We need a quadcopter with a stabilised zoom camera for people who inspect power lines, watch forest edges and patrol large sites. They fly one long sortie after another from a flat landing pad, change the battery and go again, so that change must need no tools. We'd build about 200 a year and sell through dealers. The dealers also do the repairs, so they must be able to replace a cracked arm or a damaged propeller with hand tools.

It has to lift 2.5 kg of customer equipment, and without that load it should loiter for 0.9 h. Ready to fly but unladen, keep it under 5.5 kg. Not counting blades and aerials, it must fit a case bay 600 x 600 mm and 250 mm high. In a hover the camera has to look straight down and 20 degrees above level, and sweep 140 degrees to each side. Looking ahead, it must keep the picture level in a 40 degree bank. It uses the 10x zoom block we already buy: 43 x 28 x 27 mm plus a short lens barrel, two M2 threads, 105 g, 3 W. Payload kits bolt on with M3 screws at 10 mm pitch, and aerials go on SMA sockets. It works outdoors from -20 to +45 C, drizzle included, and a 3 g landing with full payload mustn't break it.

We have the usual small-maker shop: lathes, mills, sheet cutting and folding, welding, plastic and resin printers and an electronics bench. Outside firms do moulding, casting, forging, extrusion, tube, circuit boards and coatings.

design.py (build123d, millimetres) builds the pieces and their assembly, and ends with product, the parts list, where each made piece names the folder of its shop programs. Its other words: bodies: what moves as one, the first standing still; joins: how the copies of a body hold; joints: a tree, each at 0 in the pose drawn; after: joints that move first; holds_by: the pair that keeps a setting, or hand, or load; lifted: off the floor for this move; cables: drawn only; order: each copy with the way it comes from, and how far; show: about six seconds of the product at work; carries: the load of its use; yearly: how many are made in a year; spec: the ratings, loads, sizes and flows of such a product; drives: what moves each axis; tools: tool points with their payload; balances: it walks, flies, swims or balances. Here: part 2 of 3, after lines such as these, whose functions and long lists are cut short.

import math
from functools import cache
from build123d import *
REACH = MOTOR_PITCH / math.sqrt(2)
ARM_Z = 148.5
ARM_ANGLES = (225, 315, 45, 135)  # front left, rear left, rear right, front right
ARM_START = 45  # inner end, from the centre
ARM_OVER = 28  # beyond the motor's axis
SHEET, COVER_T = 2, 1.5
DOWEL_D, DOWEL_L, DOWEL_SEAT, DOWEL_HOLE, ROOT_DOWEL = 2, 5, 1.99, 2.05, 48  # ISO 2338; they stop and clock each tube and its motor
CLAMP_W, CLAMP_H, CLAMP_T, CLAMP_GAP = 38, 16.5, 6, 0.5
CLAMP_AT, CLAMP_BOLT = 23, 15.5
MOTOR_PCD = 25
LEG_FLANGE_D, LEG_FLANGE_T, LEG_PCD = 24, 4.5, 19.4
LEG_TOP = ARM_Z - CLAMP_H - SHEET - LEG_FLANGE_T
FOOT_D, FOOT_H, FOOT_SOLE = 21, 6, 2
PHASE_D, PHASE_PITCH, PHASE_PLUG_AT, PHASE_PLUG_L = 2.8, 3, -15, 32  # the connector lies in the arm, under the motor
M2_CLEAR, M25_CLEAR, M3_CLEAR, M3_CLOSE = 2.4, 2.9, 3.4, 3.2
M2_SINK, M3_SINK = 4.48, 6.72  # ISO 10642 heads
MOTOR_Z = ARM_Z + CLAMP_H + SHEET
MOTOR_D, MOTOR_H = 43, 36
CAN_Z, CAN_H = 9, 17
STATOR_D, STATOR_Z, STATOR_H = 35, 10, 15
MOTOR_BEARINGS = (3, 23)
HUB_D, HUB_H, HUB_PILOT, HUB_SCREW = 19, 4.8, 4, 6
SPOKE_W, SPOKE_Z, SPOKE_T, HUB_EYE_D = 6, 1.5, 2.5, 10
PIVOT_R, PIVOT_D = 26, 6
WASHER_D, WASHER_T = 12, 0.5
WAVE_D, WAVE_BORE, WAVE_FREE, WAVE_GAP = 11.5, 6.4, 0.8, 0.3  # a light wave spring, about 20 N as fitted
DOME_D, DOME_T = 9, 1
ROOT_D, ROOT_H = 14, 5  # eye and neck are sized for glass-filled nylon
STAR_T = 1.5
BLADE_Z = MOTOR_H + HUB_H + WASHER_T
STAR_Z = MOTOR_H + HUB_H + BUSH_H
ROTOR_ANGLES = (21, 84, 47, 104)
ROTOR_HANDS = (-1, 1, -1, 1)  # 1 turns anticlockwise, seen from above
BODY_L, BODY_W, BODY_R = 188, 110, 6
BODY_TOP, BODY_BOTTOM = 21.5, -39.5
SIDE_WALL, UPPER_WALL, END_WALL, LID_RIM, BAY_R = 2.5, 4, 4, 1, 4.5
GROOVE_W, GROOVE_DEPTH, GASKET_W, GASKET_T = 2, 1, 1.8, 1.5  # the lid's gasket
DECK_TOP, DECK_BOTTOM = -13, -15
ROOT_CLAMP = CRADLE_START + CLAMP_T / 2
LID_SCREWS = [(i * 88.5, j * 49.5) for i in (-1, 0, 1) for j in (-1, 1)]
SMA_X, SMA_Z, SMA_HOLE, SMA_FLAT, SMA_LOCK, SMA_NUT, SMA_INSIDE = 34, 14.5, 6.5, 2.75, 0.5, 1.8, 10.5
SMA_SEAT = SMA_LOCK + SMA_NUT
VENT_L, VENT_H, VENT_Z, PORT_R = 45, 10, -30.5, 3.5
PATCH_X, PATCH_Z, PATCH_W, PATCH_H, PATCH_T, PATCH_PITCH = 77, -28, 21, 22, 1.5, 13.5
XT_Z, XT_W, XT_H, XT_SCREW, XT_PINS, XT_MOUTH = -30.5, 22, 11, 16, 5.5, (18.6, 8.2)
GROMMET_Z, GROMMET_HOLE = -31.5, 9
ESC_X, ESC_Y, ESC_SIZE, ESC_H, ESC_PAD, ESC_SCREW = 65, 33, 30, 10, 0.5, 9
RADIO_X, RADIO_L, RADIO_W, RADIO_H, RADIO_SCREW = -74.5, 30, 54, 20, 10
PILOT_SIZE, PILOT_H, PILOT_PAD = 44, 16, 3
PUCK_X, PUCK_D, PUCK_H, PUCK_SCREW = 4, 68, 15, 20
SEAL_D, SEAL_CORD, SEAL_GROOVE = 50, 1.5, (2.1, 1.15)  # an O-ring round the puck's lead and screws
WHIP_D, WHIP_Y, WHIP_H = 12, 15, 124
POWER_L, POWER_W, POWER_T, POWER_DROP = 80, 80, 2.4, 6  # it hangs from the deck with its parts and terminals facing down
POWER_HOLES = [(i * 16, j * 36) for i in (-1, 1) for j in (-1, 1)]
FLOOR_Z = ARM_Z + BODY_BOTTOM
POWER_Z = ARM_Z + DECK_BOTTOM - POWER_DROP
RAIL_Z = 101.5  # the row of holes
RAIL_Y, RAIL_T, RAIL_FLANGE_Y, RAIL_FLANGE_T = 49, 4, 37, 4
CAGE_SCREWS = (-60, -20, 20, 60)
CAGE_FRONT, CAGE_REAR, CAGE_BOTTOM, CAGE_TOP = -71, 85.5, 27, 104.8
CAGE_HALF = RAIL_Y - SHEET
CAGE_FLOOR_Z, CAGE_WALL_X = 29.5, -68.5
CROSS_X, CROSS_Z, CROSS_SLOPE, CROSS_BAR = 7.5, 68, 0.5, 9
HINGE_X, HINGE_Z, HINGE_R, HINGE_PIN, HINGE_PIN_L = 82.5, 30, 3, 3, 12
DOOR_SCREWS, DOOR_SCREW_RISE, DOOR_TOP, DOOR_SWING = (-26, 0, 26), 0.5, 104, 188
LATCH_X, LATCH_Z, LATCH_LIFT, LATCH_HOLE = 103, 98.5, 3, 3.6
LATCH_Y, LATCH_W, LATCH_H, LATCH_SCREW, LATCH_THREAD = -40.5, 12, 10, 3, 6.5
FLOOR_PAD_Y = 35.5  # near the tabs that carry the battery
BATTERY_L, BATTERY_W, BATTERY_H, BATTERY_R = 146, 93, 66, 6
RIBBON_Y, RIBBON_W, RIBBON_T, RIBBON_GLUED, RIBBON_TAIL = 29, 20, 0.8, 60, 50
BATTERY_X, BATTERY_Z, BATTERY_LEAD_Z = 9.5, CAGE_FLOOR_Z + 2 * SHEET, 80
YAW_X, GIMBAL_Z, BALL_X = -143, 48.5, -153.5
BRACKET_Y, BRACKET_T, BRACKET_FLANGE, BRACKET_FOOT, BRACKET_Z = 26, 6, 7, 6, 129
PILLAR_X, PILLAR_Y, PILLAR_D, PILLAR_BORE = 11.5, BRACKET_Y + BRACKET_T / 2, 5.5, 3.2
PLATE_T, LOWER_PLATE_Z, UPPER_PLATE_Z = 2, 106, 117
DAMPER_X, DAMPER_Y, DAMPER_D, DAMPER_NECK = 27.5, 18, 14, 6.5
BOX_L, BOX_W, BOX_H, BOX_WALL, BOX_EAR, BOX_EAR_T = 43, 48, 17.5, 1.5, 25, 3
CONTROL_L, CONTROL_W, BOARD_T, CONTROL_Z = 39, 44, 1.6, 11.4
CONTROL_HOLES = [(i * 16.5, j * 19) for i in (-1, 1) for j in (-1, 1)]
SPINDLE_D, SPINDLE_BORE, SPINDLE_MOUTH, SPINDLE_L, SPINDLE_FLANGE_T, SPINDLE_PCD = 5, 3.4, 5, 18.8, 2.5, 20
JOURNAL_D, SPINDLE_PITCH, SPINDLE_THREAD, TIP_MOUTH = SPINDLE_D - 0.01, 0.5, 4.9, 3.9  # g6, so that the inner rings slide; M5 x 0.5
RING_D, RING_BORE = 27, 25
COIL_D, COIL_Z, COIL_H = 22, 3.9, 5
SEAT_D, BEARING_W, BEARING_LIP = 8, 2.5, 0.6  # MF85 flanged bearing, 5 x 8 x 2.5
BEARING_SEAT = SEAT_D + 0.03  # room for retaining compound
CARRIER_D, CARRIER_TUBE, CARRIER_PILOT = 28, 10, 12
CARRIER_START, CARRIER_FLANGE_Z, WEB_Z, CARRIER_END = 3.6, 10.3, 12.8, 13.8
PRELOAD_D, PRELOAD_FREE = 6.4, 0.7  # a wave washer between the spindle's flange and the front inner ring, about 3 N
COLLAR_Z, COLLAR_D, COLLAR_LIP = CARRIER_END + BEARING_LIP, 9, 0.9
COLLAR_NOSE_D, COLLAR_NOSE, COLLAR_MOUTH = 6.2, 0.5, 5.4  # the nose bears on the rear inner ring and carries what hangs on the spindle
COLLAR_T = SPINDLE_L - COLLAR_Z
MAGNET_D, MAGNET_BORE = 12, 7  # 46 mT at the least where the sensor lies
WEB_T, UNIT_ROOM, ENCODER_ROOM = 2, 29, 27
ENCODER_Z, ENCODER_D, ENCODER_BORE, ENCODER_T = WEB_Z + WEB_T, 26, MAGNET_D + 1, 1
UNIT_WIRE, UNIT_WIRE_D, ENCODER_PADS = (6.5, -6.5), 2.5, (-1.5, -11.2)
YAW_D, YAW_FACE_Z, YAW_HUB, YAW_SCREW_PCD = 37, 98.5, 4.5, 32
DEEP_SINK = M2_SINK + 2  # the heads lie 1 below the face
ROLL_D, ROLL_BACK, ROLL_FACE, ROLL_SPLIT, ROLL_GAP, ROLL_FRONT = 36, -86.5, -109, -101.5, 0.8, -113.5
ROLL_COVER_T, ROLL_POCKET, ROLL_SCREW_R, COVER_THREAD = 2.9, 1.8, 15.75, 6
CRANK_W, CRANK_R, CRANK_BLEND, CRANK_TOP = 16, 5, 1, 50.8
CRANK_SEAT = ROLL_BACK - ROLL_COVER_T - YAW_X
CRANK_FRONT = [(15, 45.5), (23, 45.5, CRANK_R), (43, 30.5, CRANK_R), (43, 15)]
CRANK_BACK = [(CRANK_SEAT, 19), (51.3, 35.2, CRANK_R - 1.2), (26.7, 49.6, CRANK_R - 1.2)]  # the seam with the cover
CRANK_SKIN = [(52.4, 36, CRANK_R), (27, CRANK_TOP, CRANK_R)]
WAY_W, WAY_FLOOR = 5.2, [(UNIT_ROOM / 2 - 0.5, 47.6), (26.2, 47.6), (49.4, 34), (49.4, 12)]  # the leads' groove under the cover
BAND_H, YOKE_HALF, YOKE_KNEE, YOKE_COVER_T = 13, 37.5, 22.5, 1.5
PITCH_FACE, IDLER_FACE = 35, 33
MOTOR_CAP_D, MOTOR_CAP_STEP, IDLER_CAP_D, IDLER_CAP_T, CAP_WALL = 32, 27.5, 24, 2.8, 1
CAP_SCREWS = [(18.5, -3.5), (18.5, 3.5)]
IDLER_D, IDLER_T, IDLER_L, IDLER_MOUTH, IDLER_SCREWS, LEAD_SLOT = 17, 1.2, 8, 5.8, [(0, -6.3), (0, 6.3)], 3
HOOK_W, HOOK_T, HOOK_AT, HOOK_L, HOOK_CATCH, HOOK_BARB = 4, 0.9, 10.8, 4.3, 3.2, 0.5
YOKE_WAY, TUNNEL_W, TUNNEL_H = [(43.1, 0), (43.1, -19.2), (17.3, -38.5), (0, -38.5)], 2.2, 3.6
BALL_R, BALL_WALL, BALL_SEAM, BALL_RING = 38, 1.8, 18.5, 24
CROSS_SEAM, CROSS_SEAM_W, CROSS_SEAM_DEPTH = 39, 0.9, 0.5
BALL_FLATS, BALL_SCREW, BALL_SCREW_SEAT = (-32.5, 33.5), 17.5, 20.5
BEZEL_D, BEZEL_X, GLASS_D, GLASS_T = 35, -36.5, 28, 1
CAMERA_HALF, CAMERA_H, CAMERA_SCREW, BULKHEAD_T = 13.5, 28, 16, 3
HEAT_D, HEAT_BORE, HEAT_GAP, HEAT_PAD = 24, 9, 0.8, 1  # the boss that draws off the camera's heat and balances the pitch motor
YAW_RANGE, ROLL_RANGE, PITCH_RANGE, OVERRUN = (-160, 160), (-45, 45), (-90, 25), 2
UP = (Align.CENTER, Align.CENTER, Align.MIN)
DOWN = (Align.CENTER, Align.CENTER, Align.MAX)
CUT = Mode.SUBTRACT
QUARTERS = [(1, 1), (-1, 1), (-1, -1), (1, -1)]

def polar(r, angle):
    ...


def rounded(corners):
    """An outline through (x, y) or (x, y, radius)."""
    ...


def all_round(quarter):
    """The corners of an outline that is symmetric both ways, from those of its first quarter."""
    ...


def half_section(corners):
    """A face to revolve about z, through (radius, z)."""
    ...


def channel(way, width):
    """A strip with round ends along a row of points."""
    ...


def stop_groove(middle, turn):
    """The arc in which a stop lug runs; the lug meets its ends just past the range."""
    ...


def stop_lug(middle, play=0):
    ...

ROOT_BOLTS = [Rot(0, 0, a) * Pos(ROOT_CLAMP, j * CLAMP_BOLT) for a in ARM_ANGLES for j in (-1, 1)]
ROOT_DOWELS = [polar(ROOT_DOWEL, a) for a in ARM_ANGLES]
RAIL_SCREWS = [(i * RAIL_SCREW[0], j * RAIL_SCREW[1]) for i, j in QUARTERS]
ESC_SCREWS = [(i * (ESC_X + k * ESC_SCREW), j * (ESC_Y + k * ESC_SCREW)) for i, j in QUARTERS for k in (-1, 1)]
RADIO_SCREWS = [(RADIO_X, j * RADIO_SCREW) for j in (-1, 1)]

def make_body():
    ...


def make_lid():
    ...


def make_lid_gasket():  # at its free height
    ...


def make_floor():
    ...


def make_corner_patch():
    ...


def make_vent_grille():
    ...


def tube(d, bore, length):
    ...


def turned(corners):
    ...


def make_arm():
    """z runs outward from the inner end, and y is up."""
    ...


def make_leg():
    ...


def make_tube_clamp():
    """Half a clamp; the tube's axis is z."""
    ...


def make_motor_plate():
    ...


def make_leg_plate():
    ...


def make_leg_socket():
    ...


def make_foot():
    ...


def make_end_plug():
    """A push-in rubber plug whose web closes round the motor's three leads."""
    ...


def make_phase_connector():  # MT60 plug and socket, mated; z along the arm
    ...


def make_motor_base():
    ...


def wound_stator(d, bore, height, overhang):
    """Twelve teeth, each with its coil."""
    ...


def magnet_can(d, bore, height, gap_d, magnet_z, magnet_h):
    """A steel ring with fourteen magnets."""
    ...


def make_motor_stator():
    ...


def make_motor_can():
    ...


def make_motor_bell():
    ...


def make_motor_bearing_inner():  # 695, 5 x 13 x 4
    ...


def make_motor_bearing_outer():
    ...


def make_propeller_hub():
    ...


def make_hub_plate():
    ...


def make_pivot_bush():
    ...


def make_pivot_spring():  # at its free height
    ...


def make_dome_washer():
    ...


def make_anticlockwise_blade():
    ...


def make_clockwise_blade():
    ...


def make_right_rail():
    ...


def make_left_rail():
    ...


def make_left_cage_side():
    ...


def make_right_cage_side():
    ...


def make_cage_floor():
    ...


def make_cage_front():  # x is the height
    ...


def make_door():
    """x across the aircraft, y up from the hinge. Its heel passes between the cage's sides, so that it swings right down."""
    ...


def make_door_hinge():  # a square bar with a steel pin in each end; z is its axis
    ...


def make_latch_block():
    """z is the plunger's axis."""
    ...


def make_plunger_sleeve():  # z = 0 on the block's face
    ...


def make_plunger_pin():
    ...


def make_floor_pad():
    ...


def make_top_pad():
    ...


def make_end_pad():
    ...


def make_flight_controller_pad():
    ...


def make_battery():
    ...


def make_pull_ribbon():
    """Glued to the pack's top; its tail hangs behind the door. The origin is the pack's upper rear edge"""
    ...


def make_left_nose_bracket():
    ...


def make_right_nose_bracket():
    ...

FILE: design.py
def make_damper():
    """z = 0 on the lower plate."""
    gap, neck = UPPER_PLATE_Z - LOWER_PLATE_Z - PLATE_T, DAMPER_NECK / 2
    top = gap + PLATE_T
    return turned([(1.5, -PLATE_T - 2.5), (4.7, -PLATE_T - 2.5, 0.8), (4.7, -PLATE_T), (neck, -PLATE_T), (neck, 0), (4.2, 0), (DAMPER_D / 2, 1.5, 3), (DAMPER_D / 2, gap - 1.5, 3), (4.2, gap), (neck, gap),
                   (neck, top), (4.7, top), (4.2, top + 1.8, 1), (2, top + 2.4), (2, top + 8.5, 0.6), (0, top + 8.5), (0, gap), (1.5, gap), (5, gap / 2, 2.5), (1.5, 0)])


# ================================================================ gimbal axis unit: one for yaw, roll and pitch
SPINDLE_PROFILE = [(JOURNAL_D / 2 - 0.2, SPINDLE_L), (JOURNAL_D / 2, SPINDLE_L - 0.2), (JOURNAL_D / 2, SPINDLE_FLANGE_T),
                   (RING_BORE / 2 - 0.33, SPINDLE_FLANGE_T), (RING_BORE / 2 - 0.03, SPINDLE_FLANGE_T - 0.3), (RING_BORE / 2 - 0.03, 1), (RING_D / 2, 1), (RING_D / 2, 0)]
CARRIER_FRONT = [(CARRIER_TUBE / 2 - 0.32, CARRIER_START), (CARRIER_TUBE / 2 - 0.02, CARRIER_START + 0.3), (CARRIER_TUBE / 2 - 0.02, COIL_Z + COIL_H), (5.8, COIL_Z + COIL_H), (5.8, CARRIER_FLANGE_Z), (CARRIER_D / 2, CARRIER_FLANGE_Z)]
CARRIER_BACK = [(CARRIER_PILOT / 2 - 0.3, CARRIER_END), (CARRIER_PILOT / 2, CARRIER_END - 0.3), (CARRIER_PILOT / 2, WEB_Z), (CARRIER_D / 2, WEB_Z)]
COLLAR_PROFILE = [(MAGNET_BORE / 2 - 0.22, COLLAR_T), (MAGNET_BORE / 2 - 0.02, COLLAR_T - 0.2), (MAGNET_BORE / 2 - 0.02, COLLAR_LIP), (COLLAR_D / 2, COLLAR_LIP)]
COLLAR_FRONT = [(COLLAR_NOSE_D / 2, 0), (COLLAR_NOSE_D / 2, COLLAR_NOSE), (COLLAR_D / 2, COLLAR_NOSE)]
OUTPUT_SCREWS = [polar(SPINDLE_PCD / 2, a) for a in (60, 180, 300)]
CARRIER_SCREWS = [(0, j * SPINDLE_PCD / 2) for j in (-1, 1)]
ENCODER_SCREWS = [(i * SPINDLE_PCD / 2, 0) for i in (-1, 1)]


def lead_bore(mouth, length):
    """A spindle's bore, flared at both ends for the leads."""
    return [(mouth / 2, 0), (SPINDLE_BORE / 2, (mouth - SPINDLE_BORE) / 2), (SPINDLE_BORE / 2, length - (TIP_MOUTH - SPINDLE_BORE) / 2), (TIP_MOUTH / 2, length)]


def make_gimbal_spindle():
    with BuildPart() as spindle:
        revolve(half_section([*SPINDLE_PROFILE, *lead_bore(SPINDLE_MOUTH, SPINDLE_L)]), Axis.Z)
        with Locations(OUTPUT_SCREWS):
            Cylinder(1, SPINDLE_FLANGE_T, align=UP, mode=CUT)
    return spindle.part


def make_gimbal_carrier():
    with BuildPart() as carrier:
        revolve(half_section([(BEARING_SEAT / 2, CARRIER_START), *CARRIER_FRONT, *CARRIER_BACK[::-1], (BEARING_SEAT / 2, CARRIER_END)]), Axis.Z)
        with BuildSketch(Plane.XY.offset(CARRIER_FLANGE_Z)):
            with Locations(CARRIER_SCREWS + ENCODER_SCREWS):
                Circle(1)
            with Locations(UNIT_WIRE):
                Circle(UNIT_WIRE_D / 2)
        extrude(amount=WEB_Z - CARRIER_FLANGE_Z, mode=CUT)
    return carrier.part


def make_gimbal_collar():
    """Screwed on by its magnet until the end play is gone and 0.4 turn more, which sets the preload; threadlocker keeps it there."""
    return turned([(SPINDLE_D / 2, COLLAR_T), *COLLAR_PROFILE, *COLLAR_FRONT[::-1], (COLLAR_MOUTH / 2, 0), (SPINDLE_D / 2, (COLLAR_MOUTH - SPINDLE_D) / 2)])


def make_preload_washer():  # at its free height
    return tube(PRELOAD_D, SPINDLE_D + 0.1, PRELOAD_FREE)


def make_gimbal_stator():
    return wound_stator(COIL_D, CARRIER_TUBE, COIL_H, 0.9)


def make_gimbal_rotor():
    return magnet_can(RING_D, RING_BORE, 8.5, COIL_D + 0.6, COIL_Z - 1.5, COIL_H + 1)


def make_gimbal_bearing_inner():
    return tube(6.1, SPINDLE_D, BEARING_W)


def make_gimbal_bearing_outer():  # the flange is at z = 0
    return turned([(3.3, 0), (4.6, 0), (4.6, BEARING_LIP), (SEAT_D / 2, BEARING_LIP), (SEAT_D / 2, BEARING_W), (3.3, BEARING_W), (3.3, BEARING_W - 0.3), (3.1, BEARING_W - 0.3), (3.1, 0.3), (3.3, 0.3)])


def make_lead_sleeve():
    return tube(UNIT_WIRE_D - 0.1, 1.5, WEB_Z - CARRIER_FLANGE_Z)


def make_encoder_magnet():
    return tube(MAGNET_D, MAGNET_BORE, COLLAR_T - COLLAR_LIP)


def board(outline, holes, thickness):
    with BuildPart() as piece:
        with BuildSketch():
            add(outline)
            for at, d in holes:
                with Locations(at):
                    Circle(d / 2, mode=CUT)
        extrude(amount=thickness)
    return piece.part


def make_encoder_board():
    return board(Face(Wire.make_circle(ENCODER_D / 2)), [((0, 0), ENCODER_BORE), (UNIT_WIRE, UNIT_WIRE_D), (ENCODER_SCREWS, 2.2)], ENCODER_T)


def make_gimbal_board():
    return board(rounded(all_round([(CONTROL_L / 2, CONTROL_W / 2, 3)])), [(CONTROL_HOLES, 2.2)], BOARD_T)


def make_power_board():
    return board(rounded(all_round([(POWER_L / 2, POWER_W / 2, 3)])), [(POWER_HOLES, 3.2)], POWER_T)


@cache
def unit_room():
    """What a housing leaves free for an axis unit, with the holes of the web that carries it."""
    with BuildPart(mode=Mode.PRIVATE) as room:
        Cylinder(UNIT_ROOM / 2, WEB_Z, align=UP)
        with BuildSketch(Plane.XY.offset(WEB_Z)):
            Circle(CARRIER_PILOT / 2 + 0.15)
            with Locations(CARRIER_SCREWS + ENCODER_SCREWS):
                Circle(M2_CLEAR / 2)
            with Locations(UNIT_WIRE):
                Circle(UNIT_WIRE_D / 2)
        extrude(amount=WEB_T)
        with Locations([(x, y, ENCODER_Z) for x, y in CARRIER_SCREWS]):
            Cone(M2_CLEAR / 2, M2_SINK / 2, (M2_SINK - M2_CLEAR) / 2, align=DOWN)
        with Locations((0, 0, ENCODER_Z)):
            Cylinder(ENCODER_ROOM / 2, 6, align=UP)
    return room.part


# ================================================================ gimbal links
def make_yaw_housing():
    """In the yaw unit's frame."""
    bottom, top = YAW_HUB + 0.5, UPPER_PLATE_Z - YAW_FACE_Z
    with BuildPart() as housing:
        with Locations((0, 0, bottom)):
            Cylinder(YAW_D / 2, top - bottom, align=UP)
        add(unit_room(), mode=CUT)
        with BuildSketch(Plane.XY.offset(bottom)):
            add(stop_groove(0, YAW_RANGE))
        extrude(amount=2.2, mode=CUT)
        with Locations((0, 0, top)), PolarLocations(YAW_SCREW_PCD / 2, 4, 45):
            Cylinder(0.85, 5.6, align=DOWN, mode=CUT)
    return housing.part


def make_control_box():
    with BuildPart() as box:
        with BuildSketch():
            RectangleRounded(BOX_L, BOX_W, 4.5)
        extrude(amount=BOX_H)
        fillet(box.edges().group_by(Axis.Z)[-1], 1.2)
        with BuildSketch():
            SlotCenterToCenter(2 * BOX_EAR, 7)
            with GridLocations(2 * BOX_EAR, 0, 2, 1):
                Circle(M2_CLEAR / 2, mode=CUT)
        extrude(amount=BOX_EAR_T)
        with BuildSketch():
            RectangleRounded(BOX_L - 2 * BOX_WALL, BOX_W - 2 * BOX_WALL, 4.5 - BOX_WALL)
        extrude(amount=BOX_H - BOX_WALL, mode=CUT)
        with BuildSketch(Plane.XY.offset(CONTROL_Z + BOARD_T)):
            with Locations(CONTROL_HOLES):
                Circle(2.3)
                Circle(0.65, mode=CUT)
        extrude(amount=BOX_H - BOX_WALL - CONTROL_Z - BOARD_T)
        with Locations([(x, y, CONTROL_Z + BOARD_T) for x, y in CONTROL_HOLES]):
            Cylinder(0.65, 3.7, align=UP, mode=CUT)
        with BuildSketch(Plane.YZ.offset(BOX_L / 2)):  # the lead's plug
            with Locations((0, CONTROL_Z - 1.3)):
                RectangleRounded(17, 4.5, 1)
        extrude(amount=-BOX_WALL, mode=CUT)
    return box.part


YAW_UNIT = Pos(YAW_X, 0, YAW_FACE_Z)
ROLL_UNIT = Location(Plane((ROLL_FACE, 0, GIMBAL_Z), (0, -1, 0), (1, 0, 0)))
PITCH_UNIT = Location(Plane((BALL_X, PITCH_FACE, GIMBAL_Z), (-1, 0, 0), (0, -1, 0)))
UNITS = (YAW_UNIT, ROLL_UNIT, PITCH_UNIT)
AT_YAW, AT_BALL = Pos(YAW_X, 0, GIMBAL_Z), Pos(BALL_X, 0, GIMBAL_Z)
ROLL_COVER_SCREWS = [polar(ROLL_SCREW_R, a) for a in (90, 210, 330)]


def crank_groove(far):
    """The leads' groove in the crank's back, open toward the tail as far as x = far."""
    return Plane.XZ * rounded([*WAY_FLOOR, (far, WAY_FLOOR[-1][1]), (far, CRANK_TOP), (WAY_FLOOR[0][0], CRANK_TOP)])


def hub_channel(top):
    """The leads' way across the yaw hub's floor."""
    end, floor = WAY_FLOOR[0]
    return Plane.XZ * rounded([(-WAY_W / 2, floor), (end, floor), (end, top), (-WAY_W / 2, top)])


def make_yaw_arm():
    """The origin is where the yaw and roll axes cross."""
    face, roll = YAW_FACE_Z - GIMBAL_Z, Plane(AT_YAW.inverse() * ROLL_UNIT)
    front, back = ROLL_SPLIT - ROLL_FACE, ROLL_BACK - ROLL_COVER_T - ROLL_FACE
    with BuildPart() as arm:
        with BuildSketch(Plane.XZ):
            add(rounded([*CRANK_FRONT, (CRANK_SEAT, CRANK_FRONT[-1][1]), *CRANK_BACK, (CRANK_FRONT[0][0], CRANK_BACK[-1][1])]))
        extrude(amount=CRANK_W / 2, both=True)
        with Locations((0, 0, face)):
            Cylinder(YAW_D / 2, 2 * YAW_HUB)
            fillet(arm.edges(Select.NEW).filter_by(Axis.Z), CRANK_BLEND)
            Cylinder(UNIT_ROOM / 2, YAW_HUB, align=UP, mode=CUT)
        extrude(Pos(0, 0, face + YAW_HUB) * stop_lug(0), amount=2.2)
        with BuildSketch(roll.offset(front)):
            Circle(ROLL_D / 2)
        extrude(amount=back - front)
        fillet(arm.edges(Select.NEW).filter_by(Axis.X), CRANK_BLEND)
        add(roll.location * unit_room(), mode=CUT)
        with BuildSketch(roll.offset(front)):
            add(stop_groove(90, ROLL_RANGE))
        extrude(amount=2.2, mode=CUT)
        with BuildSketch(roll.offset(back)):
            with Locations(ROLL_COVER_SCREWS):
                Circle(1)
        extrude(amount=-COVER_THREAD, mode=CUT)
        for way in (crank_groove(CRANK_SEAT), hub_channel(face)):
            extrude(way, amount=WAY_W / 2, both=True, mode=CUT)
        with Locations(Plane((0, 0, face - YAW_HUB), (1, 0, 0), (0, 0, -1))), Locations(OUTPUT_SCREWS):
            CounterSinkHole(M2_CLEAR / 2, DEEP_SINK / 2, depth=YAW_HUB, counter_sink_angle=90)
    return arm.part


def make_roll_cover():
    """Closes the roll housing and the groove up the crank; its tip tucks into the yaw hub. In the yaw arm's frame."""
    seat, under = Plane(AT_YAW.inverse() * ROLL_UNIT).offset(ROLL_BACK - ROLL_COVER_T - ROLL_FACE), CRANK_BACK[-1][1]
    tip, foot = YAW_D / 2 + 0.2, CRANK_FRONT[-1][1]
    with BuildPart() as cover:
        with BuildSketch(seat):
            Circle(ROLL_D / 2)
        extrude(amount=ROLL_COVER_T)
        fillet(cover.edges().group_by(Axis.X)[-1], 0.8)
        with BuildSketch(Plane.XZ):
            add(rounded([(CRANK_SEAT, foot), *CRANK_BACK, (tip, under), (tip, CRANK_TOP), *CRANK_SKIN[::-1], (CRANK_SEAT + ROLL_COVER_T, foot)]))
        extrude(amount=CRANK_W / 2, both=True)
        with Locations((tip, 0, under)):
            Box(3, WAY_W - 0.6, CRANK_TOP - under - 0.2, align=(Align.MAX, Align.CENTER, Align.MIN))
        with BuildSketch(seat):
            Circle(ENCODER_D / 2)
        extrude(amount=ROLL_POCKET, mode=CUT)
        with BuildSketch(seat.offset(1)):
            with PolarLocations(ROLL_SCREW_R + 2, 3, 90):
                SlotCenterToCenter(4, 4.4)
        extrude(amount=ROLL_COVER_T, mode=CUT)
        with BuildSketch(seat):
            with Locations(ROLL_COVER_SCREWS):
                Circle(M2_CLEAR / 2)
        extrude(amount=1, mode=CUT)
    return cover.part


def side_plane(y):
    """Across the pitch axis at y, facing outward, with x toward the tail."""
    return Plane((0, y, 0), (1, 0, 0), (0, math.copysign(1, y), 0))


def idler_outline():
    r = IDLER_CAP_D / 2
    with BuildSketch(mode=Mode.PRIVATE) as outline:
        Circle(r)
        add(rounded([(0, -r + 2.5), (YOKE_KNEE, -BAND_H / 2), (YOKE_KNEE, BAND_H / 2), (0, r - 2.5)]))
        fillet([v for v in outline.vertices() if 0 < v.X < r and abs(v.Y) > 1], 6)
    return outline.sketch


def make_yoke():
    """The origin is the ball's centre."""
    roll = Plane(AT_BALL.inverse() * ROLL_UNIT)
    front, rim = ROLL_FRONT - ROLL_FACE, ROLL_SPLIT - ROLL_GAP - ROLL_FACE
    with BuildPart() as yoke:
        for j, inner, cheek in ((1, PITCH_FACE, Face(Wire.make_circle(MOTOR_CAP_D / 2))), (-1, IDLER_FACE, idler_outline())):
            band = [(48.5, 14), (48.5, 18), (YOKE_KNEE, YOKE_HALF), (0, YOKE_HALF), (0, inner), ((BALL_R + 1 - 0.8 * inner) / 0.6, inner), (41, 18), (41, 14)]
            with BuildSketch():
                add(rounded([(x, j * y) for x, y in band]))
            extrude(amount=BAND_H / 2, both=True)
            with BuildSketch(side_plane(j * inner)):
                add(cheek)
            extrude(amount=YOKE_HALF - inner)
        with BuildSketch(roll.offset(front)):
            Circle(ROLL_D / 2)
        extrude(amount=rim - front)
        with BuildSketch(roll.offset(rim)):
            with Locations((0, -ROLL_D / 2)):
                RectangleRounded(6, 5, 1)
        extrude(amount=-3.5)
        with BuildSketch(roll):
            Circle(UNIT_ROOM / 2)
        extrude(amount=rim, mode=CUT)
        extrude(roll.offset(rim) * stop_lug(90), amount=ROLL_GAP + 1.7)
        with BuildSketch():  # the leads' way
            add(channel(YOKE_WAY, TUNNEL_W))
            with Locations((ROLL_FACE - BALL_X - 0.5, 2 - UNIT_ROOM / 4 - 1)):
                Rectangle(4, UNIT_ROOM / 2 + 2)
        extrude(amount=TUNNEL_H / 2, both=True, mode=CUT)
        with Locations(Plane(roll.offset(front + 1).origin, roll.x_dir, -roll.z_dir)), Locations(OUTPUT_SCREWS):
            Cylinder(M2_SINK / 2, 1, align=UP, mode=CUT)
            CounterSinkHole(M2_CLEAR / 2, M2_SINK / 2, depth=-front, counter_sink_angle=90)
        with Locations(side_plane(-YOKE_HALF)):
            CounterBoreHole(SPINDLE_D / 2 + 0.15, IDLER_D / 2 + 0.15, IDLER_T, depth=YOKE_HALF - IDLER_FACE)
        with BuildSketch(side_plane(-YOKE_HALF)):  # the slot that lets the ball in and out with its leads, the pin's screws and the cap's catches
            Rectangle(IDLER_CAP_D, LEAD_SLOT, align=(Align.MAX, Align.CENTER))
            with Locations(IDLER_SCREWS):
                Circle(0.65)
            with GridLocations(0, 2 * HOOK_AT + 2, 1, 2):
                Rectangle(HOOK_W + 0.6, 2)
        extrude(amount=IDLER_FACE - YOKE_HALF, mode=CUT)
        with BuildSketch(side_plane(-YOKE_HALF).offset(-HOOK_CATCH)):
            with GridLocations(0, 2 * HOOK_AT, 1, 2):
                Rectangle(HOOK_W + 0.6, 2 * HOOK_BARB + 0.2)
        extrude(amount=IDLER_FACE - YOKE_HALF + HOOK_CATCH, mode=CUT)
        with BuildSketch(side_plane(YOKE_HALF)):  # bosses for the cap's screws
            with Locations(CAP_SCREWS):
                Circle(1.9)
        extrude(amount=-3.5)
        with BuildSketch(side_plane(YOKE_HALF)):
            with Locations([(-x, y) for x, y in OUTPUT_SCREWS[::2]]):
                Circle(M2_CLEAR / 2)
            with Locations(CAP_SCREWS):
                Circle(0.65)
            add(stop_lug(0, play=0.3))
        extrude(amount=-5, mode=CUT)
    return yoke.part


def cap_outline(d):
    with BuildSketch(mode=Mode.PRIVATE) as outline:
        Circle(d / 2)
        Rectangle(YOKE_KNEE, BAND_H, align=(Align.MIN, Align.CENTER))
        fillet([v for v in outline.vertices() if 0 < v.X < d / 2 and abs(v.Y) > 1], 4)
    return outline.sketch


def make_motor_cap():
    with BuildPart() as cap:
        extrude(cap_outline(MOTOR_CAP_D), amount=YOKE_COVER_T - 0.5)
        extrude(cap_outline(MOTOR_CAP_STEP), amount=YOKE_COVER_T)
        chamfer(cap.edges().group_by(Axis.Z)[-1], 0.3)
        with Locations([(-x, y, YOKE_COVER_T) for x, y in OUTPUT_SCREWS[::2]]):
            CounterSinkHole(M2_CLEAR / 2, M2_SINK / 2, counter_sink_angle=90)
        with Locations([(x, y, YOKE_COVER_T) for x, y in CAP_SCREWS]):
            Hole(1)
        extrude(stop_lug(0), amount=BALL_FLATS[1] - 1.7 - YOKE_HALF)  # pitch stop
    return cap.part


def make_idler_cap():
    """Snaps over the idler pin and the leads; a blade lifts its hooks."""
    with BuildPart() as cap:
        extrude(idler_outline(), amount=IDLER_CAP_T)
        chamfer(cap.edges().group_by(Axis.Z)[-1], 0.6)
        with BuildSketch():
            Circle(IDLER_D / 2 + 0.5)
            Rectangle(YOKE_KNEE - CAP_WALL - 0.2, TUNNEL_H + 1, align=(Align.MIN, Align.CENTER))
        extrude(amount=IDLER_CAP_T - CAP_WALL, mode=CUT)
        with BuildSketch():  # a tongue closes the cheek's slot
            with Locations((1.6 - IDLER_CAP_D / 2, 0)):
                Rectangle(2.6, LEAD_SLOT - 0.5)
        extrude(amount=-HOOK_L)
        inner, catch = HOOK_AT + 0.1, -HOOK_CATCH - 0.1
        with BuildSketch(Plane.YZ):
            for j in (-1, 1):
                add(rounded([(j * y, z) for y, z in ((inner, 0), (inner, catch), (inner - HOOK_BARB, catch), (inner - HOOK_BARB, catch - 0.2), (inner, -HOOK_L), (inner + HOOK_T, -HOOK_L), (inner + HOOK_T, 0))]))
        extrude(amount=HOOK_W / 2, both=True)
    return cap.part


IDLER_PROFILE = [(JOURNAL_D / 2 - 0.2, IDLER_L), (JOURNAL_D / 2, IDLER_L - 0.2), (JOURNAL_D / 2, IDLER_T), (IDLER_D / 2, IDLER_T), (IDLER_D / 2, 0)]


def make_idler_pin():  # it slides in its bearing
    with BuildPart() as pin:
        revolve(half_section([*IDLER_PROFILE, *lead_bore(IDLER_MOUTH, IDLER_L)]), Axis.Z)
        with Locations(IDLER_SCREWS):
            Cylinder(1, IDLER_T, align=UP, mode=CUT)
    return pin.part


def ball_slice(start, end, radius):
    """The part of a ball between two heights, as a half section."""
    edge = [(math.sqrt(radius ** 2 - z ** 2), z) for z in (start, (start + end) / 2, end)]
    with BuildSketch(mode=Mode.PRIVATE) as half:
        with BuildLine():
            ThreePointArc(edge)
            Polyline(edge[-1], (0, end), (0, start), edge[0])
        make_face()
    return Plane.XZ * half.sketch


def make_ball_shell():
    """The ball's middle; z runs along the pitch axis toward the left, and y is up."""
    inner = BALL_R - BALL_WALL
    with BuildPart() as shell:
        revolve(ball_slice(-BALL_SEAM, BALL_SEAM, BALL_R), Axis.Z)
        with BuildSketch(Plane.YZ):
            Circle(BEZEL_D / 2)
        extrude(amount=BEZEL_X)
        split(bisect_by=Plane.YZ.offset(BEZEL_X))
        chamfer(shell.faces().sort_by(Axis.X)[0].outer_wire().edges(), 1)
        with BuildPart(mode=Mode.PRIVATE) as seams:
            with BuildSketch():
                for angle in (-CROSS_SEAM, CROSS_SEAM):
                    Rectangle(3 * BALL_R, CROSS_SEAM_W, rotation=angle)
            extrude(amount=BALL_SEAM, both=True)
            revolve(ball_slice(-BALL_SEAM, BALL_SEAM, BALL_R - CROSS_SEAM_DEPTH), Axis.Z, mode=CUT)
        add(seams.part, mode=CUT)
        with BuildPart(mode=Mode.PRIVATE) as room:  # less the screw posts and the bulkhead that carries the camera
            revolve(ball_slice(-BALL_SEAM, BALL_SEAM, inner), Axis.Z)
            with BuildSketch():
                with PolarLocations(BALL_SCREW * math.sqrt(2) + 8, 4, 45):
                    Rectangle(14, 1.6)
            extrude(amount=BALL_SEAM - 1.7, both=True, mode=CUT)
            with GridLocations(2 * BALL_SCREW, 2 * BALL_SCREW, 2, 2):
                Cylinder(2.8, 2 * BALL_SEAM, mode=CUT)
            with BuildSketch(Plane.XY.offset(CAMERA_HALF)):
                Rectangle(2 * BALL_SCREW + 3, 2 * BALL_SCREW + 2)
                Circle(HEAT_D / 2 + 0.6, mode=CUT)
                with GridLocations(2 * CAMERA_SCREW, 0, 2, 1):
                    Circle(M2_CLEAR / 2, mode=CUT)
            extrude(amount=BULKHEAD_T, mode=CUT)
        add(room.part, mode=CUT)
        with BuildSketch(Plane.YZ.offset(BEZEL_X)):
            Circle(GLASS_D / 2 + 0.2)
        extrude(amount=GLASS_T + 0.3, mode=CUT)
        with BuildSketch(Plane.YZ.offset(BEZEL_X)):
            Circle(GLASS_D / 2 - 2)
        extrude(amount=6, mode=CUT)
        with Locations((0, 0, BALL_SEAM), Plane((0, 0, -BALL_SEAM), (1, 0, 0), (0, 0, -1))), GridLocations(2 * BALL_SCREW, 2 * BALL_SCREW, 2, 2):
            Cylinder(0.85, 6, align=DOWN, mode=CUT)
    return shell.part


def ball_cover(flat):
    """A side of the ball up to its flat; z runs outward along the pitch axis."""
    inner, ring = BALL_R - BALL_WALL, math.sqrt(BALL_R ** 2 - BALL_RING ** 2)
    lip = math.sqrt(inner ** 2 - BALL_SEAM ** 2) - 0.3
    with BuildPart(mode=Mode.PRIVATE) as cover:
        revolve(ball_slice(BALL_SEAM, flat, BALL_R), Axis.Z)
        with Locations((0, 0, BALL_RING - 0.4)):
            add(tube(2 * BALL_R, 2 * ring - 0.8, 2), mode=CUT)
        with BuildPart(mode=Mode.PRIVATE) as room:
            revolve(ball_slice(BALL_SEAM, flat - BALL_WALL, inner), Axis.Z)
            with GridLocations(2 * BALL_SCREW, 2 * BALL_SCREW, 2, 2):
                Cylinder(3.5, flat, align=UP, mode=CUT)
            revolve(half_section([(lip - 1.2, BALL_SEAM), (BALL_R, BALL_SEAM), (BALL_R, BALL_RING), (lip - 1.2, BALL_RING)]), Axis.Z, mode=CUT)
        add(room.part, mode=CUT)
        revolve(half_section([(lip - 1.2, BALL_SEAM), (lip - 1.2, BALL_SEAM - 1.4), (lip - 0.3, BALL_SEAM - 1.4), (lip, BALL_SEAM - 1), (lip, BALL_SEAM)]), Axis.Z)
        with Locations((0, 0, flat)), GridLocations(2 * BALL_SCREW, 2 * BALL_SCREW, 2, 2):
            CounterBoreHole(M2_CLEAR / 2, 2.3, flat - BALL_SCREW_SEAT, depth=flat)
    return cover.part


def make_motor_side_cover():
    flat, unit = BALL_FLATS[1], Plane((0, 0, PITCH_FACE), (-1, 0, 0), (0, 0, -1))
    with BuildPart() as cover:
        add(ball_cover(flat))
        with BuildSketch(unit.offset(PITCH_FACE - flat)):
            Circle(UNIT_ROOM / 2 + 1.5)
        extrude(amount=ENCODER_Z - PITCH_FACE + flat)
        with BuildSketch(Plane.XY.offset(flat)):
            Circle(UNIT_ROOM / 2 + 3.2)
        extrude(amount=-3.6)
        add(unit.location * unit_room(), mode=CUT)
        with BuildSketch(Plane.XY.offset(flat)):
            add(stop_groove(0, (-PITCH_RANGE[1], -PITCH_RANGE[0])))
        extrude(amount=-2.2, mode=CUT)
    return cover.part


def make_idler_side_cover():
    """Cast in aluminium: it is the camera's heat sink."""
    flat, foot = -BALL_FLATS[0], CAMERA_HALF + HEAT_GAP
    with BuildPart() as cover:
        add(ball_cover(flat))
        with BuildSketch(Plane.XY.offset(foot)):  # the heat boss, with a slot for the pitch lead
            Circle(HEAT_D / 2)
        extrude(amount=flat - foot)
        with BuildSketch(Plane.XY.offset(foot)):
            Circle(HEAT_BORE / 2)
            Rectangle(LEAD_SLOT, HEAT_D / 2 + 1, align=(Align.CENTER, Align.MIN))
        extrude(amount=flat - BEARING_W - 2 - foot, mode=CUT)
        with Locations((0, 0, flat)):
            CounterBoreHole(BEARING_SEAT / 2, 4.8, BEARING_LIP, depth=flat)
    return cover.part


def make_camera_pad():  # at its free thickness
    return tube(HEAT_D, HEAT_BORE, HEAT_PAD)


def make_window():
    with BuildPart() as glass:
        Cylinder(GLASS_D / 2, GLASS_T, align=UP)
    return glass.part


def make_camera():  # in the ball shell's frame
    with BuildPart() as camera:
        with Locations((2.5, 0, 0)):
            Box(43, CAMERA_H, 2 * CAMERA_HALF)
        fillet(camera.edges().filter_by(Axis.X), 2)
        with BuildSketch(Plane.YZ):
            Circle(11.5)
        extrude(amount=-28.5)
        with BuildSketch(Plane.YZ.offset(-28.5)):
            Circle(9.5)
        extrude(amount=1, mode=CUT)
        with Locations([(i * CAMERA_SCREW, 0, CAMERA_HALF) for i in (-1, 1)]):
            Cylinder(1, 4, align=DOWN, mode=CUT)
    return camera.part


def make_camera_sensor():
    with BuildPart() as sensor:
        Box(14, 12, 1, align=UP)
        Box(3, 3, 2, align=UP)
    return sensor.part


# ================================================================ bought electrics
def make_speed_controller():  # z = 0 on its heat plate; the fins face the draught
    with BuildPart() as unit:
        with BuildSketch():
            RectangleRounded(ESC_SIZE, ESC_SIZE, 1.5)
        extrude(amount=-ESC_H)
        with Locations((0, 0, -ESC_H)), GridLocations(3.6, 0, 7, 1):
            Box(2, ESC_SIZE, 2, align=UP, mode=CUT)
        with GridLocations(2 * ESC_SCREW, 2 * ESC_SCREW, 2, 2):
            Cylinder(1.25, 5, align=DOWN, mode=CUT)
    return unit.part


def make_thermal_pad():
    with BuildPart() as piece:
        with BuildSketch():
            RectangleRounded(ESC_SIZE - 1, ESC_SIZE - 1, 2)
            with GridLocations(2 * ESC_SCREW, 2 * ESC_SCREW, 2, 2):
                Circle(2, mode=CUT)
        extrude(amount=ESC_PAD)
    return piece.part


def make_flight_controller():
    with BuildPart() as unit:
        with BuildSketch():
            RectangleRounded(PILOT_SIZE, PILOT_SIZE, 4)
        extrude(amount=PILOT_H)
        chamfer(unit.edges().group_by(Axis.Z)[-1], 1.5)
        with Locations((0, 0, PILOT_H / 2 + 2)), PolarLocations(PILOT_SIZE / 2 - 1, 4):  # sockets
            Box(2, 20, 4.5, mode=CUT)
    return unit.part


def make_radio():
    with BuildPart() as unit:
        with BuildSketch():
            RectangleRounded(RADIO_L, RADIO_W, 2)
        extrude(amount=RADIO_H)
        with Locations((0, 0, RADIO_H)), GridLocations(0, 4, 1, 9):
            Box(RADIO_L, 2.5, 4, align=DOWN, mode=CUT)
        with GridLocations(0, 2 * RADIO_SCREW, 1, 2):
            Cylinder(1.25, 5.5, align=UP, mode=CUT)
    return unit.part


def make_puck():
    r = PUCK_D / 2
    with BuildPart() as puck:
        revolve(half_section([(0, 0), (r - 0.6, 0), (r - 0.6, 1.5), (r, 1.7), (r - 0.3, PUCK_H - 0.6, 3), (r - 6, PUCK_H), (0, PUCK_H)]), Axis.Z)
        with Locations((0, 0, PUCK_H)), PolarLocations(r - 1.5, 4, 45):  # lamp windows
            Box(4, 3, 5, mode=CUT)
        with GridLocations(2 * PUCK_SCREW, 0, 2, 1):
            Cylinder(1.25, 5.5, align=UP, mode=CUT)
        add(tube(SEAL_D + SEAL_CORD + SEAL_GROOVE[0], SEAL_D + SEAL_CORD - SEAL_GROOVE[0], SEAL_GROOVE[1]), mode=CUT)
    return puck.part


def make_puck_seal():
    with BuildPart() as seal:
        Torus((SEAL_D + SEAL_CORD) / 2, SEAL_CORD / 2)
    return seal.part


def make_coaxial_socket():  # SMA bulkhead jack, 1/4-36 with a flat; z = 0 on the wall's outer face
    with BuildPart() as jack:
        revolve(half_section([(0, -SMA_INSIDE), (2, -SMA_INSIDE), (2, -UPPER_WALL), (3.175, -UPPER_WALL), (3.175, 7.5), (2.3, 7.5), (2.3, 5.5), (0, 5.5)]), Axis.Z)
        with Locations((0, SMA_FLAT - 0.1, -UPPER_WALL)):
            Box(SMA_HOLE, 1, UPPER_WALL + 7.5, align=(Align.CENTER, Align.MIN, Align.MIN), mode=CUT)
        with BuildSketch(Plane.XY.offset(-UPPER_WALL)):
            RegularPolygon(4, 6, major_radius=False)
        extrude(amount=-2)
    return jack.part

def make_coaxial_nut():
    with BuildPart() as piece:
        with BuildSketch():
            RegularPolygon(4, 6, major_radius=False)
            Circle(3.175, mode=CUT)
        extrude(amount=SMA_NUT)
    return piece.part


def make_whip():
    """z = 0 on the wall's outer face; y is up."""
    r = WHIP_D / 2
    upright = Plane((0, 0, WHIP_Y), (1, 0, 0), (0, 1, 0))
    with BuildPart() as whip:
        with BuildSketch(Plane.XY.offset(SMA_SEAT)):
            Circle(r - 1)
        extrude(amount=WHIP_Y - SMA_SEAT)
        with BuildSketch(upright.offset(-r - 0.5)):  # the knuckle
            RectangleRounded(WHIP_D + 1, 9, 3)
        extrude(amount=25)
        add(upright.location * turned([(0, 5), (4.2, 5), (r, 19), (r - 0.2, WHIP_H, 5.5), (0, WHIP_H)]))
        Cylinder(3.175, 8, align=UP, mode=CUT)
    return whip.part


def make_power_socket():  # XT90E-M; z = 0 on the wall's outer face
    with BuildPart() as socket:
        with BuildSketch():
            RectangleRounded(2 * XT_SCREW + 10, 15, 3)
        extrude(amount=2.5)
        with BuildSketch():
            RectangleRounded(XT_W - 0.4, XT_H - 0.4, 3.3)
        extrude(amount=-12)
        with BuildSketch(Plane.XY.offset(2.5)):
            RectangleRounded(*XT_MOUTH, 2.5)
        extrude(amount=-10, mode=CUT)
        with Locations([(i * XT_SCREW, 0, 2.5) for i in (-1, 1)]):
            CounterSinkHole(M3_CLOSE / 2, M3_SINK / 2, counter_sink_angle=90)
    return socket.part


def make_power_plug():  # XT90-S with its sheath, in the socket's frame
    with BuildPart() as plug:
        with BuildSketch(Plane.XY.offset(-7.5)):
            RectangleRounded(*(v + 0.04 for v in XT_MOUTH), 2.5)
        extrude(amount=18)
        for z, w, h in ((10.5, 21, 10), (21, 21, 10), (29.5, 19, 7)):
            with BuildSketch(Plane.XY.offset(z)):
                RectangleRounded(w, h, 2.5)
        loft(ruled=True)
        with Locations((0, 0, 15)), GridLocations(0, 10, 1, 2), Locations([(0, 0, 2 * k) for k in (-1, 0, 1)]):  # finger grips
            Box(13, 1.2, 1, mode=CUT)
        with BuildSketch(Plane.XY.offset(19.5)):  # the waist, where the sheath snaps on
            Rectangle(24, 12)
            RectangleRounded(19.4, 8.4, 2, mode=CUT)
        extrude(amount=1.5, mode=CUT)
    return plug.part


def make_balance_plug():  # JST XH, 7 ways
    with BuildPart() as plug:
        Box(20, 4.5, 8, align=UP)
        with Locations((0, 0, 8)), GridLocations(2.5, 0, 7, 1):
            Box(1.2, 1.2, 3, align=DOWN, mode=CUT)
    return plug.part


def make_grommet():  # z = 0 on the wall's outer face
    r = GROMMET_HOLE / 2
    return turned([(3, 1.2), (r + 1, 1.2, 0.5), (r + 1, 0), (r, 0), (r, -END_WALL), (r + 1, -END_WALL), (r + 1, -END_WALL - 1.2, 0.5), (3, -END_WALL - 1.2)])


# ================================================================ standard parts
HEADS = {"ISO4762": {2: (3.8, 2), 2.5: (4.5, 2.5), 3: (5.5, 3)}, "ISO7380": {3: (5.7, 1.65)}, "ISO7045": {2: (4, 1.6)},
         "ISO10642": {2: (M2_SINK, 1.24), 3: (M3_SINK, 1.86)}, "TAPPING": {1.7: (3.2, 1.4), 2.2: (4.2, 1.8)}}


@cache
def screw(standard, d, length):
    (across, high), r = HEADS[standard][d], d / 2
    tip = [(0, -length), (0.2, -length), (r, 0.8 * d - length)] if standard == "TAPPING" else [(0, -length), (0.76 * r, -length), (r, 0.12 * d - length)]
    top = 0 if standard == "ISO10642" else high
    head = {"ISO10642": [(r, -high), (across / 2, 0)], "ISO4762": [(r, 0), (across / 2, 0), (across / 2, 0.9 * high), (0.45 * across, high)]}.get(
        standard, [(r, 0), (across / 2, 0), (across / 2, 0.3 * high), (0.42 * across, 0.75 * high), (0.27 * across, high)])
    with BuildPart() as piece:
        revolve(half_section([*tip, *head, (0, top)]), Axis.Z)
        with BuildSketch(Plane.XY.offset(top)):
            if standard in ("ISO7045", "TAPPING"):
                Rectangle(0.9 * d, 0.22 * d)
                Rectangle(0.22 * d, 0.9 * d)
            else:
                RegularPolygon(d * (0.41 if standard == "ISO4762" else 0.33), 6, major_radius=False)
        extrude(amount=-0.55 * high, mode=CUT)
    return piece.part


@cache
def nut(locking):  # M3
    with BuildPart() as piece:
        with BuildSketch():
            RegularPolygon(2.75, 6, major_radius=False)
        extrude(amount=2.4)
        if locking:
            with Locations((0, 0, 2.4)):
                Cone(2.6, 2.2, 1.6, align=UP)
        Cylinder(1.5, 4, align=UP, mode=CUT)
    return piece.part


def dowel(d, length):
    lead = d / 10
    return turned([(0, 0), (d / 2 - lead, 0), (d / 2, lead), (d / 2, length - lead), (d / 2 - lead, length), (0, length)])


def at(x, y, z, up=(0, 0, 1), across=None):
    """A place with its z along up."""
    return Location(Plane((x, y, z), across or ((0, 1, 0) if up[0] else (1, 0, 0)), up))


OVER = Rot(180, 0, 0)
DOWNWARD, TAIL, NOSE, LEFT, RIGHT = (0, 0, -1), (1, 0, 0), (-1, 0, 0), (0, -1, 0), (0, 1, 0)
BODY = Pos(0, 0, ARM_Z)
ARMS = [BODY * Rot(0, 0, a) for a in ARM_ANGLES]
MOUNTS = [arm * Pos(REACH, 0, 0) for arm in ARMS]
MOTORS = [mount * Pos(0, 0, MOTOR_Z - ARM_Z) for mount in MOUNTS]
ROTORS = [Pos(motor.position) * Rot(0, 0, a) for motor, a in zip(MOTORS, ROTOR_ANGLES)]
PIVOTS = [rotor * Rot(0, 0, a) * Pos(PIVOT_R, 0, 0) for rotor in ROTORS for a in (0, 120, 240)]
PIVOT_HANDS = [hand for hand in ROTOR_HANDS for _ in range(3)]
MOUNT_BOLTS = [mount * Pos(i * CLAMP_AT, j * CLAMP_BOLT, 0) for mount in MOUNTS for i, j in QUARTERS]
WALLS = [at(0, -BODY_W / 2, ARM_Z, LEFT), at(0, BODY_W / 2, ARM_Z, RIGHT, NOSE)]
SOCKETS = [wall * Pos(i * j * SMA_X, SMA_Z, 0) for i in (-1, 1) for wall, j in zip(WALLS, (1, -1))]
PILLARS = [Pos(YAW_X + i * PILLAR_X, j * PILLAR_Y, 0) for i, j in QUARTERS]
POWER_SOCKET = at(BODY_L / 2, 0, ARM_Z + XT_Z, TAIL)
DOOR = at(CAGE_REAR, 0, HINGE_Z, TAIL)
PLUNGER = at(LATCH_X, LATCH_Y + LATCH_W / 2, LATCH_Z, RIGHT)
BOX = Pos(YAW_X, 0, UPPER_PLATE_Z + PLATE_T)
BALL_LEFT, BALL_RIGHT = AT_BALL * at(0, 0, 0, LEFT), AT_BALL * at(0, 0, 0, RIGHT)
MOTOR_CAP = BALL_RIGHT * Pos(0, 0, YOKE_HALF)
BALANCE_PLUG = at(133, 12, 63, (1, 0, -0.4), (0.4, 0, 1))
BEARINGS = [unit * seat for unit in UNITS for seat in (Pos(0, 0, CARRIER_START - BEARING_LIP), Pos(0, 0, COLLAR_Z) * OVER)] + [BALL_LEFT * Pos(0, 0, -BALL_FLATS[0]) * OVER]

if __name__ == "__main__":
    arm, leg, clamp, washer, bush = make_arm(), make_leg(), make_tube_clamp(), tube(WASHER_D, PIVOT_D + 0.1, WASHER_T), make_pivot_bush()

    def copies(piece, places):
        return [place * piece for place in places]

    assembly = Compound(children=[
        BODY * make_body(),  # Body-1
        BODY * Pos(0, 0, BODY_TOP - COVER_T - GROOVE_DEPTH) * make_lid_gasket(),  # Lid gasket-1
        BODY * Pos(0, 0, BODY_TOP - COVER_T) * make_lid(),  # Lid-1
        *copies(screw("ISO10642", 2, 6), [BODY * Pos(x, y, BODY_TOP) for x, y in LID_SCREWS]),  # Lid screw
        Pos(0, 0, FLOOR_Z) * make_floor(),  # Floor-1
        *copies(make_corner_patch(), [wall * Pos(i * PATCH_X, PATCH_Z, 0) for wall in WALLS for i in (-1, 1)]),  # Corner patch
        *copies(screw("ISO7045", 2, 5), [wall * Pos(i * (PATCH_X + PATCH_PITCH / 2), PATCH_Z - PATCH_PITCH / 2, PATCH_T) for wall in WALLS for i in (-1, 1)]),  # Patch screw
        *copies(make_vent_grille(), [wall * Pos(0, VENT_Z, 0) for wall in WALLS]),  # Vent grille
        *copies(arm, [place * at(ARM_START, 0, 0, TAIL) for place in ARMS]),  # Arm tube
        *copies(dowel(DOWEL_D, DOWEL_L), [BODY * Pos(x, y, DECK_BOTTOM) for x, y in ROOT_DOWELS] + [mount * Pos(CLAMP_AT, 0, CLAMP_H - DOWEL_L) for mount in MOUNTS]),  # Arm dowel
        *copies(make_phase_connector(), [mount * at(PHASE_PLUG_AT, 0, 0, TAIL) for mount in MOUNTS]),  # Phase connector
        *copies(clamp, [mount * Rot(turn, 0, 0) * at(i * CLAMP_AT, 0, 0, TAIL) for mount in MOUNTS for turn in (0, 180) for i in (-1, 1)]),  # Tube clamp
        *copies(clamp, [place * at(ROOT_CLAMP, 0, 0, TAIL) for place in ARMS]),  # Tube clamp
        *copies(screw("ISO7380", 3, 35), [BODY * bolt * Pos(0, 0, CLAMP_H) for bolt in ROOT_BOLTS]),  # Root bolt
        *copies(nut(False), [BODY * bolt * Pos(0, 0, DECK_BOTTOM) * OVER for bolt in ROOT_BOLTS]),  # Root nut
        *copies(make_motor_plate(), [mount * Pos(0, 0, CLAMP_H) for mount in MOUNTS]),  # Motor plate
        *copies(make_leg_plate(), [mount * Pos(0, 0, -CLAMP_H - SHEET) for mount in MOUNTS]),  # Leg plate
        *copies(screw("ISO4762", 3, 40), [bolt * Pos(0, 0, CLAMP_H + SHEET) for bolt in MOUNT_BOLTS]),  # Mount bolt
        *copies(nut(False), [bolt * Pos(0, 0, -CLAMP_H - SHEET) * OVER for bolt in MOUNT_BOLTS]),  # Mount nut
        *copies(make_end_plug(), [mount * at(ARM_OVER, 0, 0, TAIL) for mount in MOUNTS]),  # End plug
        *copies(make_leg_socket(), [mount * Pos(0, 0, LEG_TOP - ARM_Z) for mount in MOUNTS]),  # Leg socket
        *copies(screw("ISO4762", 2.5, 6), [mount * Pos(*polar(LEG_PCD / 2, a), -CLAMP_H) for mount in MOUNTS for a in range(45, 360, 90)]),  # Leg screw
        *copies(leg, [mount * Pos(0, 0, FOOT_SOLE - ARM_Z) for mount in MOUNTS]),  # Leg tube
        *copies(make_foot(), [mount * Pos(0, 0, -ARM_Z) for mount in MOUNTS]),  # Foot
        *copies(make_motor_base(), MOTORS),  # Motor base
        *copies(make_motor_stator(), [motor * Pos(0, 0, STATOR_Z) for motor in MOTORS]),  # Motor stator
        *copies(make_motor_bearing_outer(), [motor * Pos(0, 0, z) for motor in MOTORS for z in MOTOR_BEARINGS]),  # Motor bearing outer
        *copies(make_motor_bearing_inner(), [motor * Pos(0, 0, z) for motor in MOTORS for z in MOTOR_BEARINGS]),  # Motor bearing inner
        *copies(make_motor_can(), [rotor * Pos(0, 0, CAN_Z) for rotor in ROTORS]),  # Motor rotor
        *copies(make_motor_bell(), ROTORS),  # Motor bell
        *copies(screw("ISO4762", 3, 6), [motor * Pos(*polar(MOTOR_PCD / 2, a), -SHEET) * OVER for motor in MOTORS for a in range(45, 360, 90)]),  # Motor screw
        *copies(make_propeller_hub(), [rotor * Pos(0, 0, MOTOR_H) for rotor in ROTORS]),  # Propeller hub
        *copies(screw("ISO4762", 3, 10), [rotor * Pos(0, j * HUB_SCREW, MOTOR_H + HUB_H) for rotor in ROTORS for j in (-1, 1)]),  # Hub screw
        *copies(make_hub_plate(), [rotor * Pos(0, 0, STAR_Z) for rotor in ROTORS]),  # Hub plate
        *copies(make_clockwise_blade(), [pivot * Pos(0, 0, BLADE_Z) for pivot, hand in zip(PIVOTS, PIVOT_HANDS) if hand < 0]),  # Clockwise blade
        *copies(make_anticlockwise_blade(), [pivot * Pos(0, 0, BLADE_Z) for pivot, hand in zip(PIVOTS, PIVOT_HANDS) if hand > 0]),  # Anticlockwise blade
        *copies(bush, [pivot * Pos(0, 0, BLADE_Z - WASHER_T) for pivot in PIVOTS]),  # Pivot bush
        *copies(washer, [pivot * Pos(0, 0, z) for pivot in PIVOTS for z in (BLADE_Z - WASHER_T, BLADE_Z + ROOT_H)]),  # Friction washer
        *copies(make_pivot_spring(), [pivot * Pos(0, 0, STAR_Z - (WAVE_GAP + WAVE_FREE) / 2) for pivot in PIVOTS]),  # Pivot spring
        *copies(make_dome_washer(), [pivot * Pos(0, 0, STAR_Z + STAR_T) for pivot in PIVOTS]),  # Dome washer
        *copies(screw("ISO4762", 3, 18), [pivot * Pos(0, 0, STAR_Z + STAR_T + DOME_T) for pivot in PIVOTS]),  # Pivot bolt
        *copies(nut(True), [pivot * Pos(0, 0, MOTOR_H + SPOKE_Z) * OVER for pivot in PIVOTS]),  # Pivot nut
        *copies(make_speed_controller(), [BODY * Pos(i * ESC_X, j * ESC_Y, DECK_BOTTOM - ESC_PAD) for i, j in QUARTERS]),  # Speed controller
        *copies(make_thermal_pad(), [BODY * Pos(i * ESC_X, j * ESC_Y, DECK_BOTTOM - ESC_PAD) for i, j in QUARTERS]),  # Thermal pad
        *copies(screw("ISO4762", 2.5, 6), [BODY * Pos(x, y, DECK_TOP) for x, y in ESC_SCREWS]),  # Controller screw
        BODY * Pos(RADIO_X, 0, DECK_TOP) * make_radio(),  # Radio-1
        *copies(screw("ISO4762", 2.5, 6), [BODY * Pos(x, y, DECK_BOTTOM) * OVER for x, y in RADIO_SCREWS]),  # Radio screw
        BODY * Pos(0, 0, DECK_TOP) * make_flight_controller_pad(),  # Flight controller pad-1
        BODY * Pos(0, 0, DECK_TOP + PILOT_PAD) * make_flight_controller(),  # Flight controller-1
        BODY * Pos(PUCK_X, 0, BODY_TOP) * make_puck(),  # Satellite puck-1
        BODY * Pos(PUCK_X, 0, BODY_TOP + SEAL_GROOVE[1] / 2) * make_puck_seal(),  # Puck seal-1
        *copies(screw("ISO4762", 2.5, 6), [BODY * Pos(PUCK_X + i * PUCK_SCREW, 0, BODY_TOP - COVER_T) * OVER for i in (-1, 1)]),  # Puck screw
        Pos(0, 0, POWER_Z) * OVER * make_power_board(),  # Power board-1
        *copies(tube(6, 3.2, POWER_DROP), [Pos(x, y, POWER_Z) for x, y in POWER_HOLES]),  # Board spacer
        *copies(screw("ISO7380", 3, 16), [Pos(x, y, POWER_Z - POWER_T) * OVER for x, y in POWER_HOLES]),  # Board screw
        *copies(nut(True), [BODY * Pos(x, y, DECK_TOP) for x, y in POWER_HOLES]),  # Board nut
        *copies(make_coaxial_socket(), SOCKETS),  # Coaxial socket
        *copies(tube(10, SMA_HOLE, SMA_LOCK), SOCKETS),  # Coaxial washer
        *copies(make_coaxial_nut(), [socket * Pos(0, 0, SMA_LOCK) for socket in SOCKETS]),  # Coaxial nut
        *copies(make_whip(), SOCKETS[:2]),  # Whip antenna
        POWER_SOCKET * make_power_socket(),  # Power socket-1
        *copies(screw("ISO10642", 3, 6), [POWER_SOCKET * Pos(i * XT_SCREW, 0, 2.5) for i in (-1, 1)]),  # Socket screw
        POWER_SOCKET * make_power_plug(),  # Battery plug-1
        BALANCE_PLUG * make_balance_plug(),  # Balance plug-1
        at(-BODY_L / 2, 0, ARM_Z + GROMMET_Z, NOSE) * make_grommet(),  # Grommet-1
        at(0, -RAIL_Y - RAIL_T, RAIL_Z, RIGHT, NOSE) * make_left_rail(),  # Left rail-1
        at(0, RAIL_Y + RAIL_T, RAIL_Z, LEFT) * make_right_rail(),  # Right rail-1
        *copies(screw("ISO10642", 3, 12), [Pos(x, y, FLOOR_Z - RAIL_FLANGE_T) * OVER for x, y in RAIL_SCREWS]),  # Rail screw
        at(0, -CAGE_HALF, CROSS_Z, LEFT) * make_left_cage_side(),  # Left cage side-1
        at(0, RAIL_Y, CROSS_Z, LEFT) * make_right_cage_side(),  # Right cage side-1
        *copies(screw("ISO7380", 3, 6), [at(x, j * CAGE_HALF, RAIL_Z, (0, -j, 0)) for j in (-1, 1) for x in CAGE_SCREWS]),  # Cage screw
        Pos(0, 0, CAGE_FLOOR_Z) * make_cage_floor(),  # Cage floor-1
        at(CAGE_WALL_X, 0, 0, TAIL, (0, 0, 1)) * make_cage_front(),  # Cage front-1
        DOOR * make_door(),  # Door-1
        at(HINGE_X, 0, HINGE_Z, LEFT) * make_door_hinge(),  # Door hinge-1
        *copies(dowel(HINGE_PIN, HINGE_PIN_L), [at(HINGE_X, j * RAIL_Y, HINGE_Z, (0, -j, 0)) for j in (-1, 1)]),  # Hinge pin
        *copies(screw("ISO7045", 2, 6), [DOOR * Pos(y, DOOR_SCREW_RISE, SHEET) for y in DOOR_SCREWS]),  # Door screw
        at(LATCH_X, LATCH_Y, LATCH_Z, RIGHT) * make_latch_block(),  # Latch block-1
        *copies(screw("ISO7045", 2, 6), [at(CAGE_REAR, LATCH_Y + j * LATCH_SCREW, LATCH_Z, NOSE) for j in (-1, 1)]),  # Latch screw
        PLUNGER * make_plunger_sleeve(),  # Plunger sleeve-1
        PLUNGER * make_plunger_pin(),  # Plunger pin-1
        Pos(BATTERY_X, 0, BATTERY_Z) * make_battery(),  # Battery-1
        Pos(BATTERY_X + BATTERY_L / 2, RIBBON_Y, BATTERY_Z + BATTERY_H) * make_pull_ribbon(),  # Pull ribbon-1
        *copies(make_floor_pad(), [Pos(4, j * FLOOR_PAD_Y, CAGE_FLOOR_Z + SHEET) for j in (-1, 1)]),  # Floor pad
        Pos(BATTERY_X, 0, FLOOR_Z) * OVER * make_top_pad(),  # Top pad-1
        at(CAGE_WALL_X + SHEET, 0, 53, TAIL, (0, 0, 1)) * make_end_pad(),  # End pad-1
        at(CAGE_REAR, 0, 53, NOSE, (0, 0, 1)) * make_end_pad(),  # End pad-2
        at(-BODY_L / 2, -BRACKET_Y, BRACKET_Z, LEFT) * make_left_nose_bracket(),  # Left nose bracket-1
        at(-BODY_L / 2, BRACKET_Y, BRACKET_Z, RIGHT, NOSE) * make_right_nose_bracket(),  # Right nose bracket-1
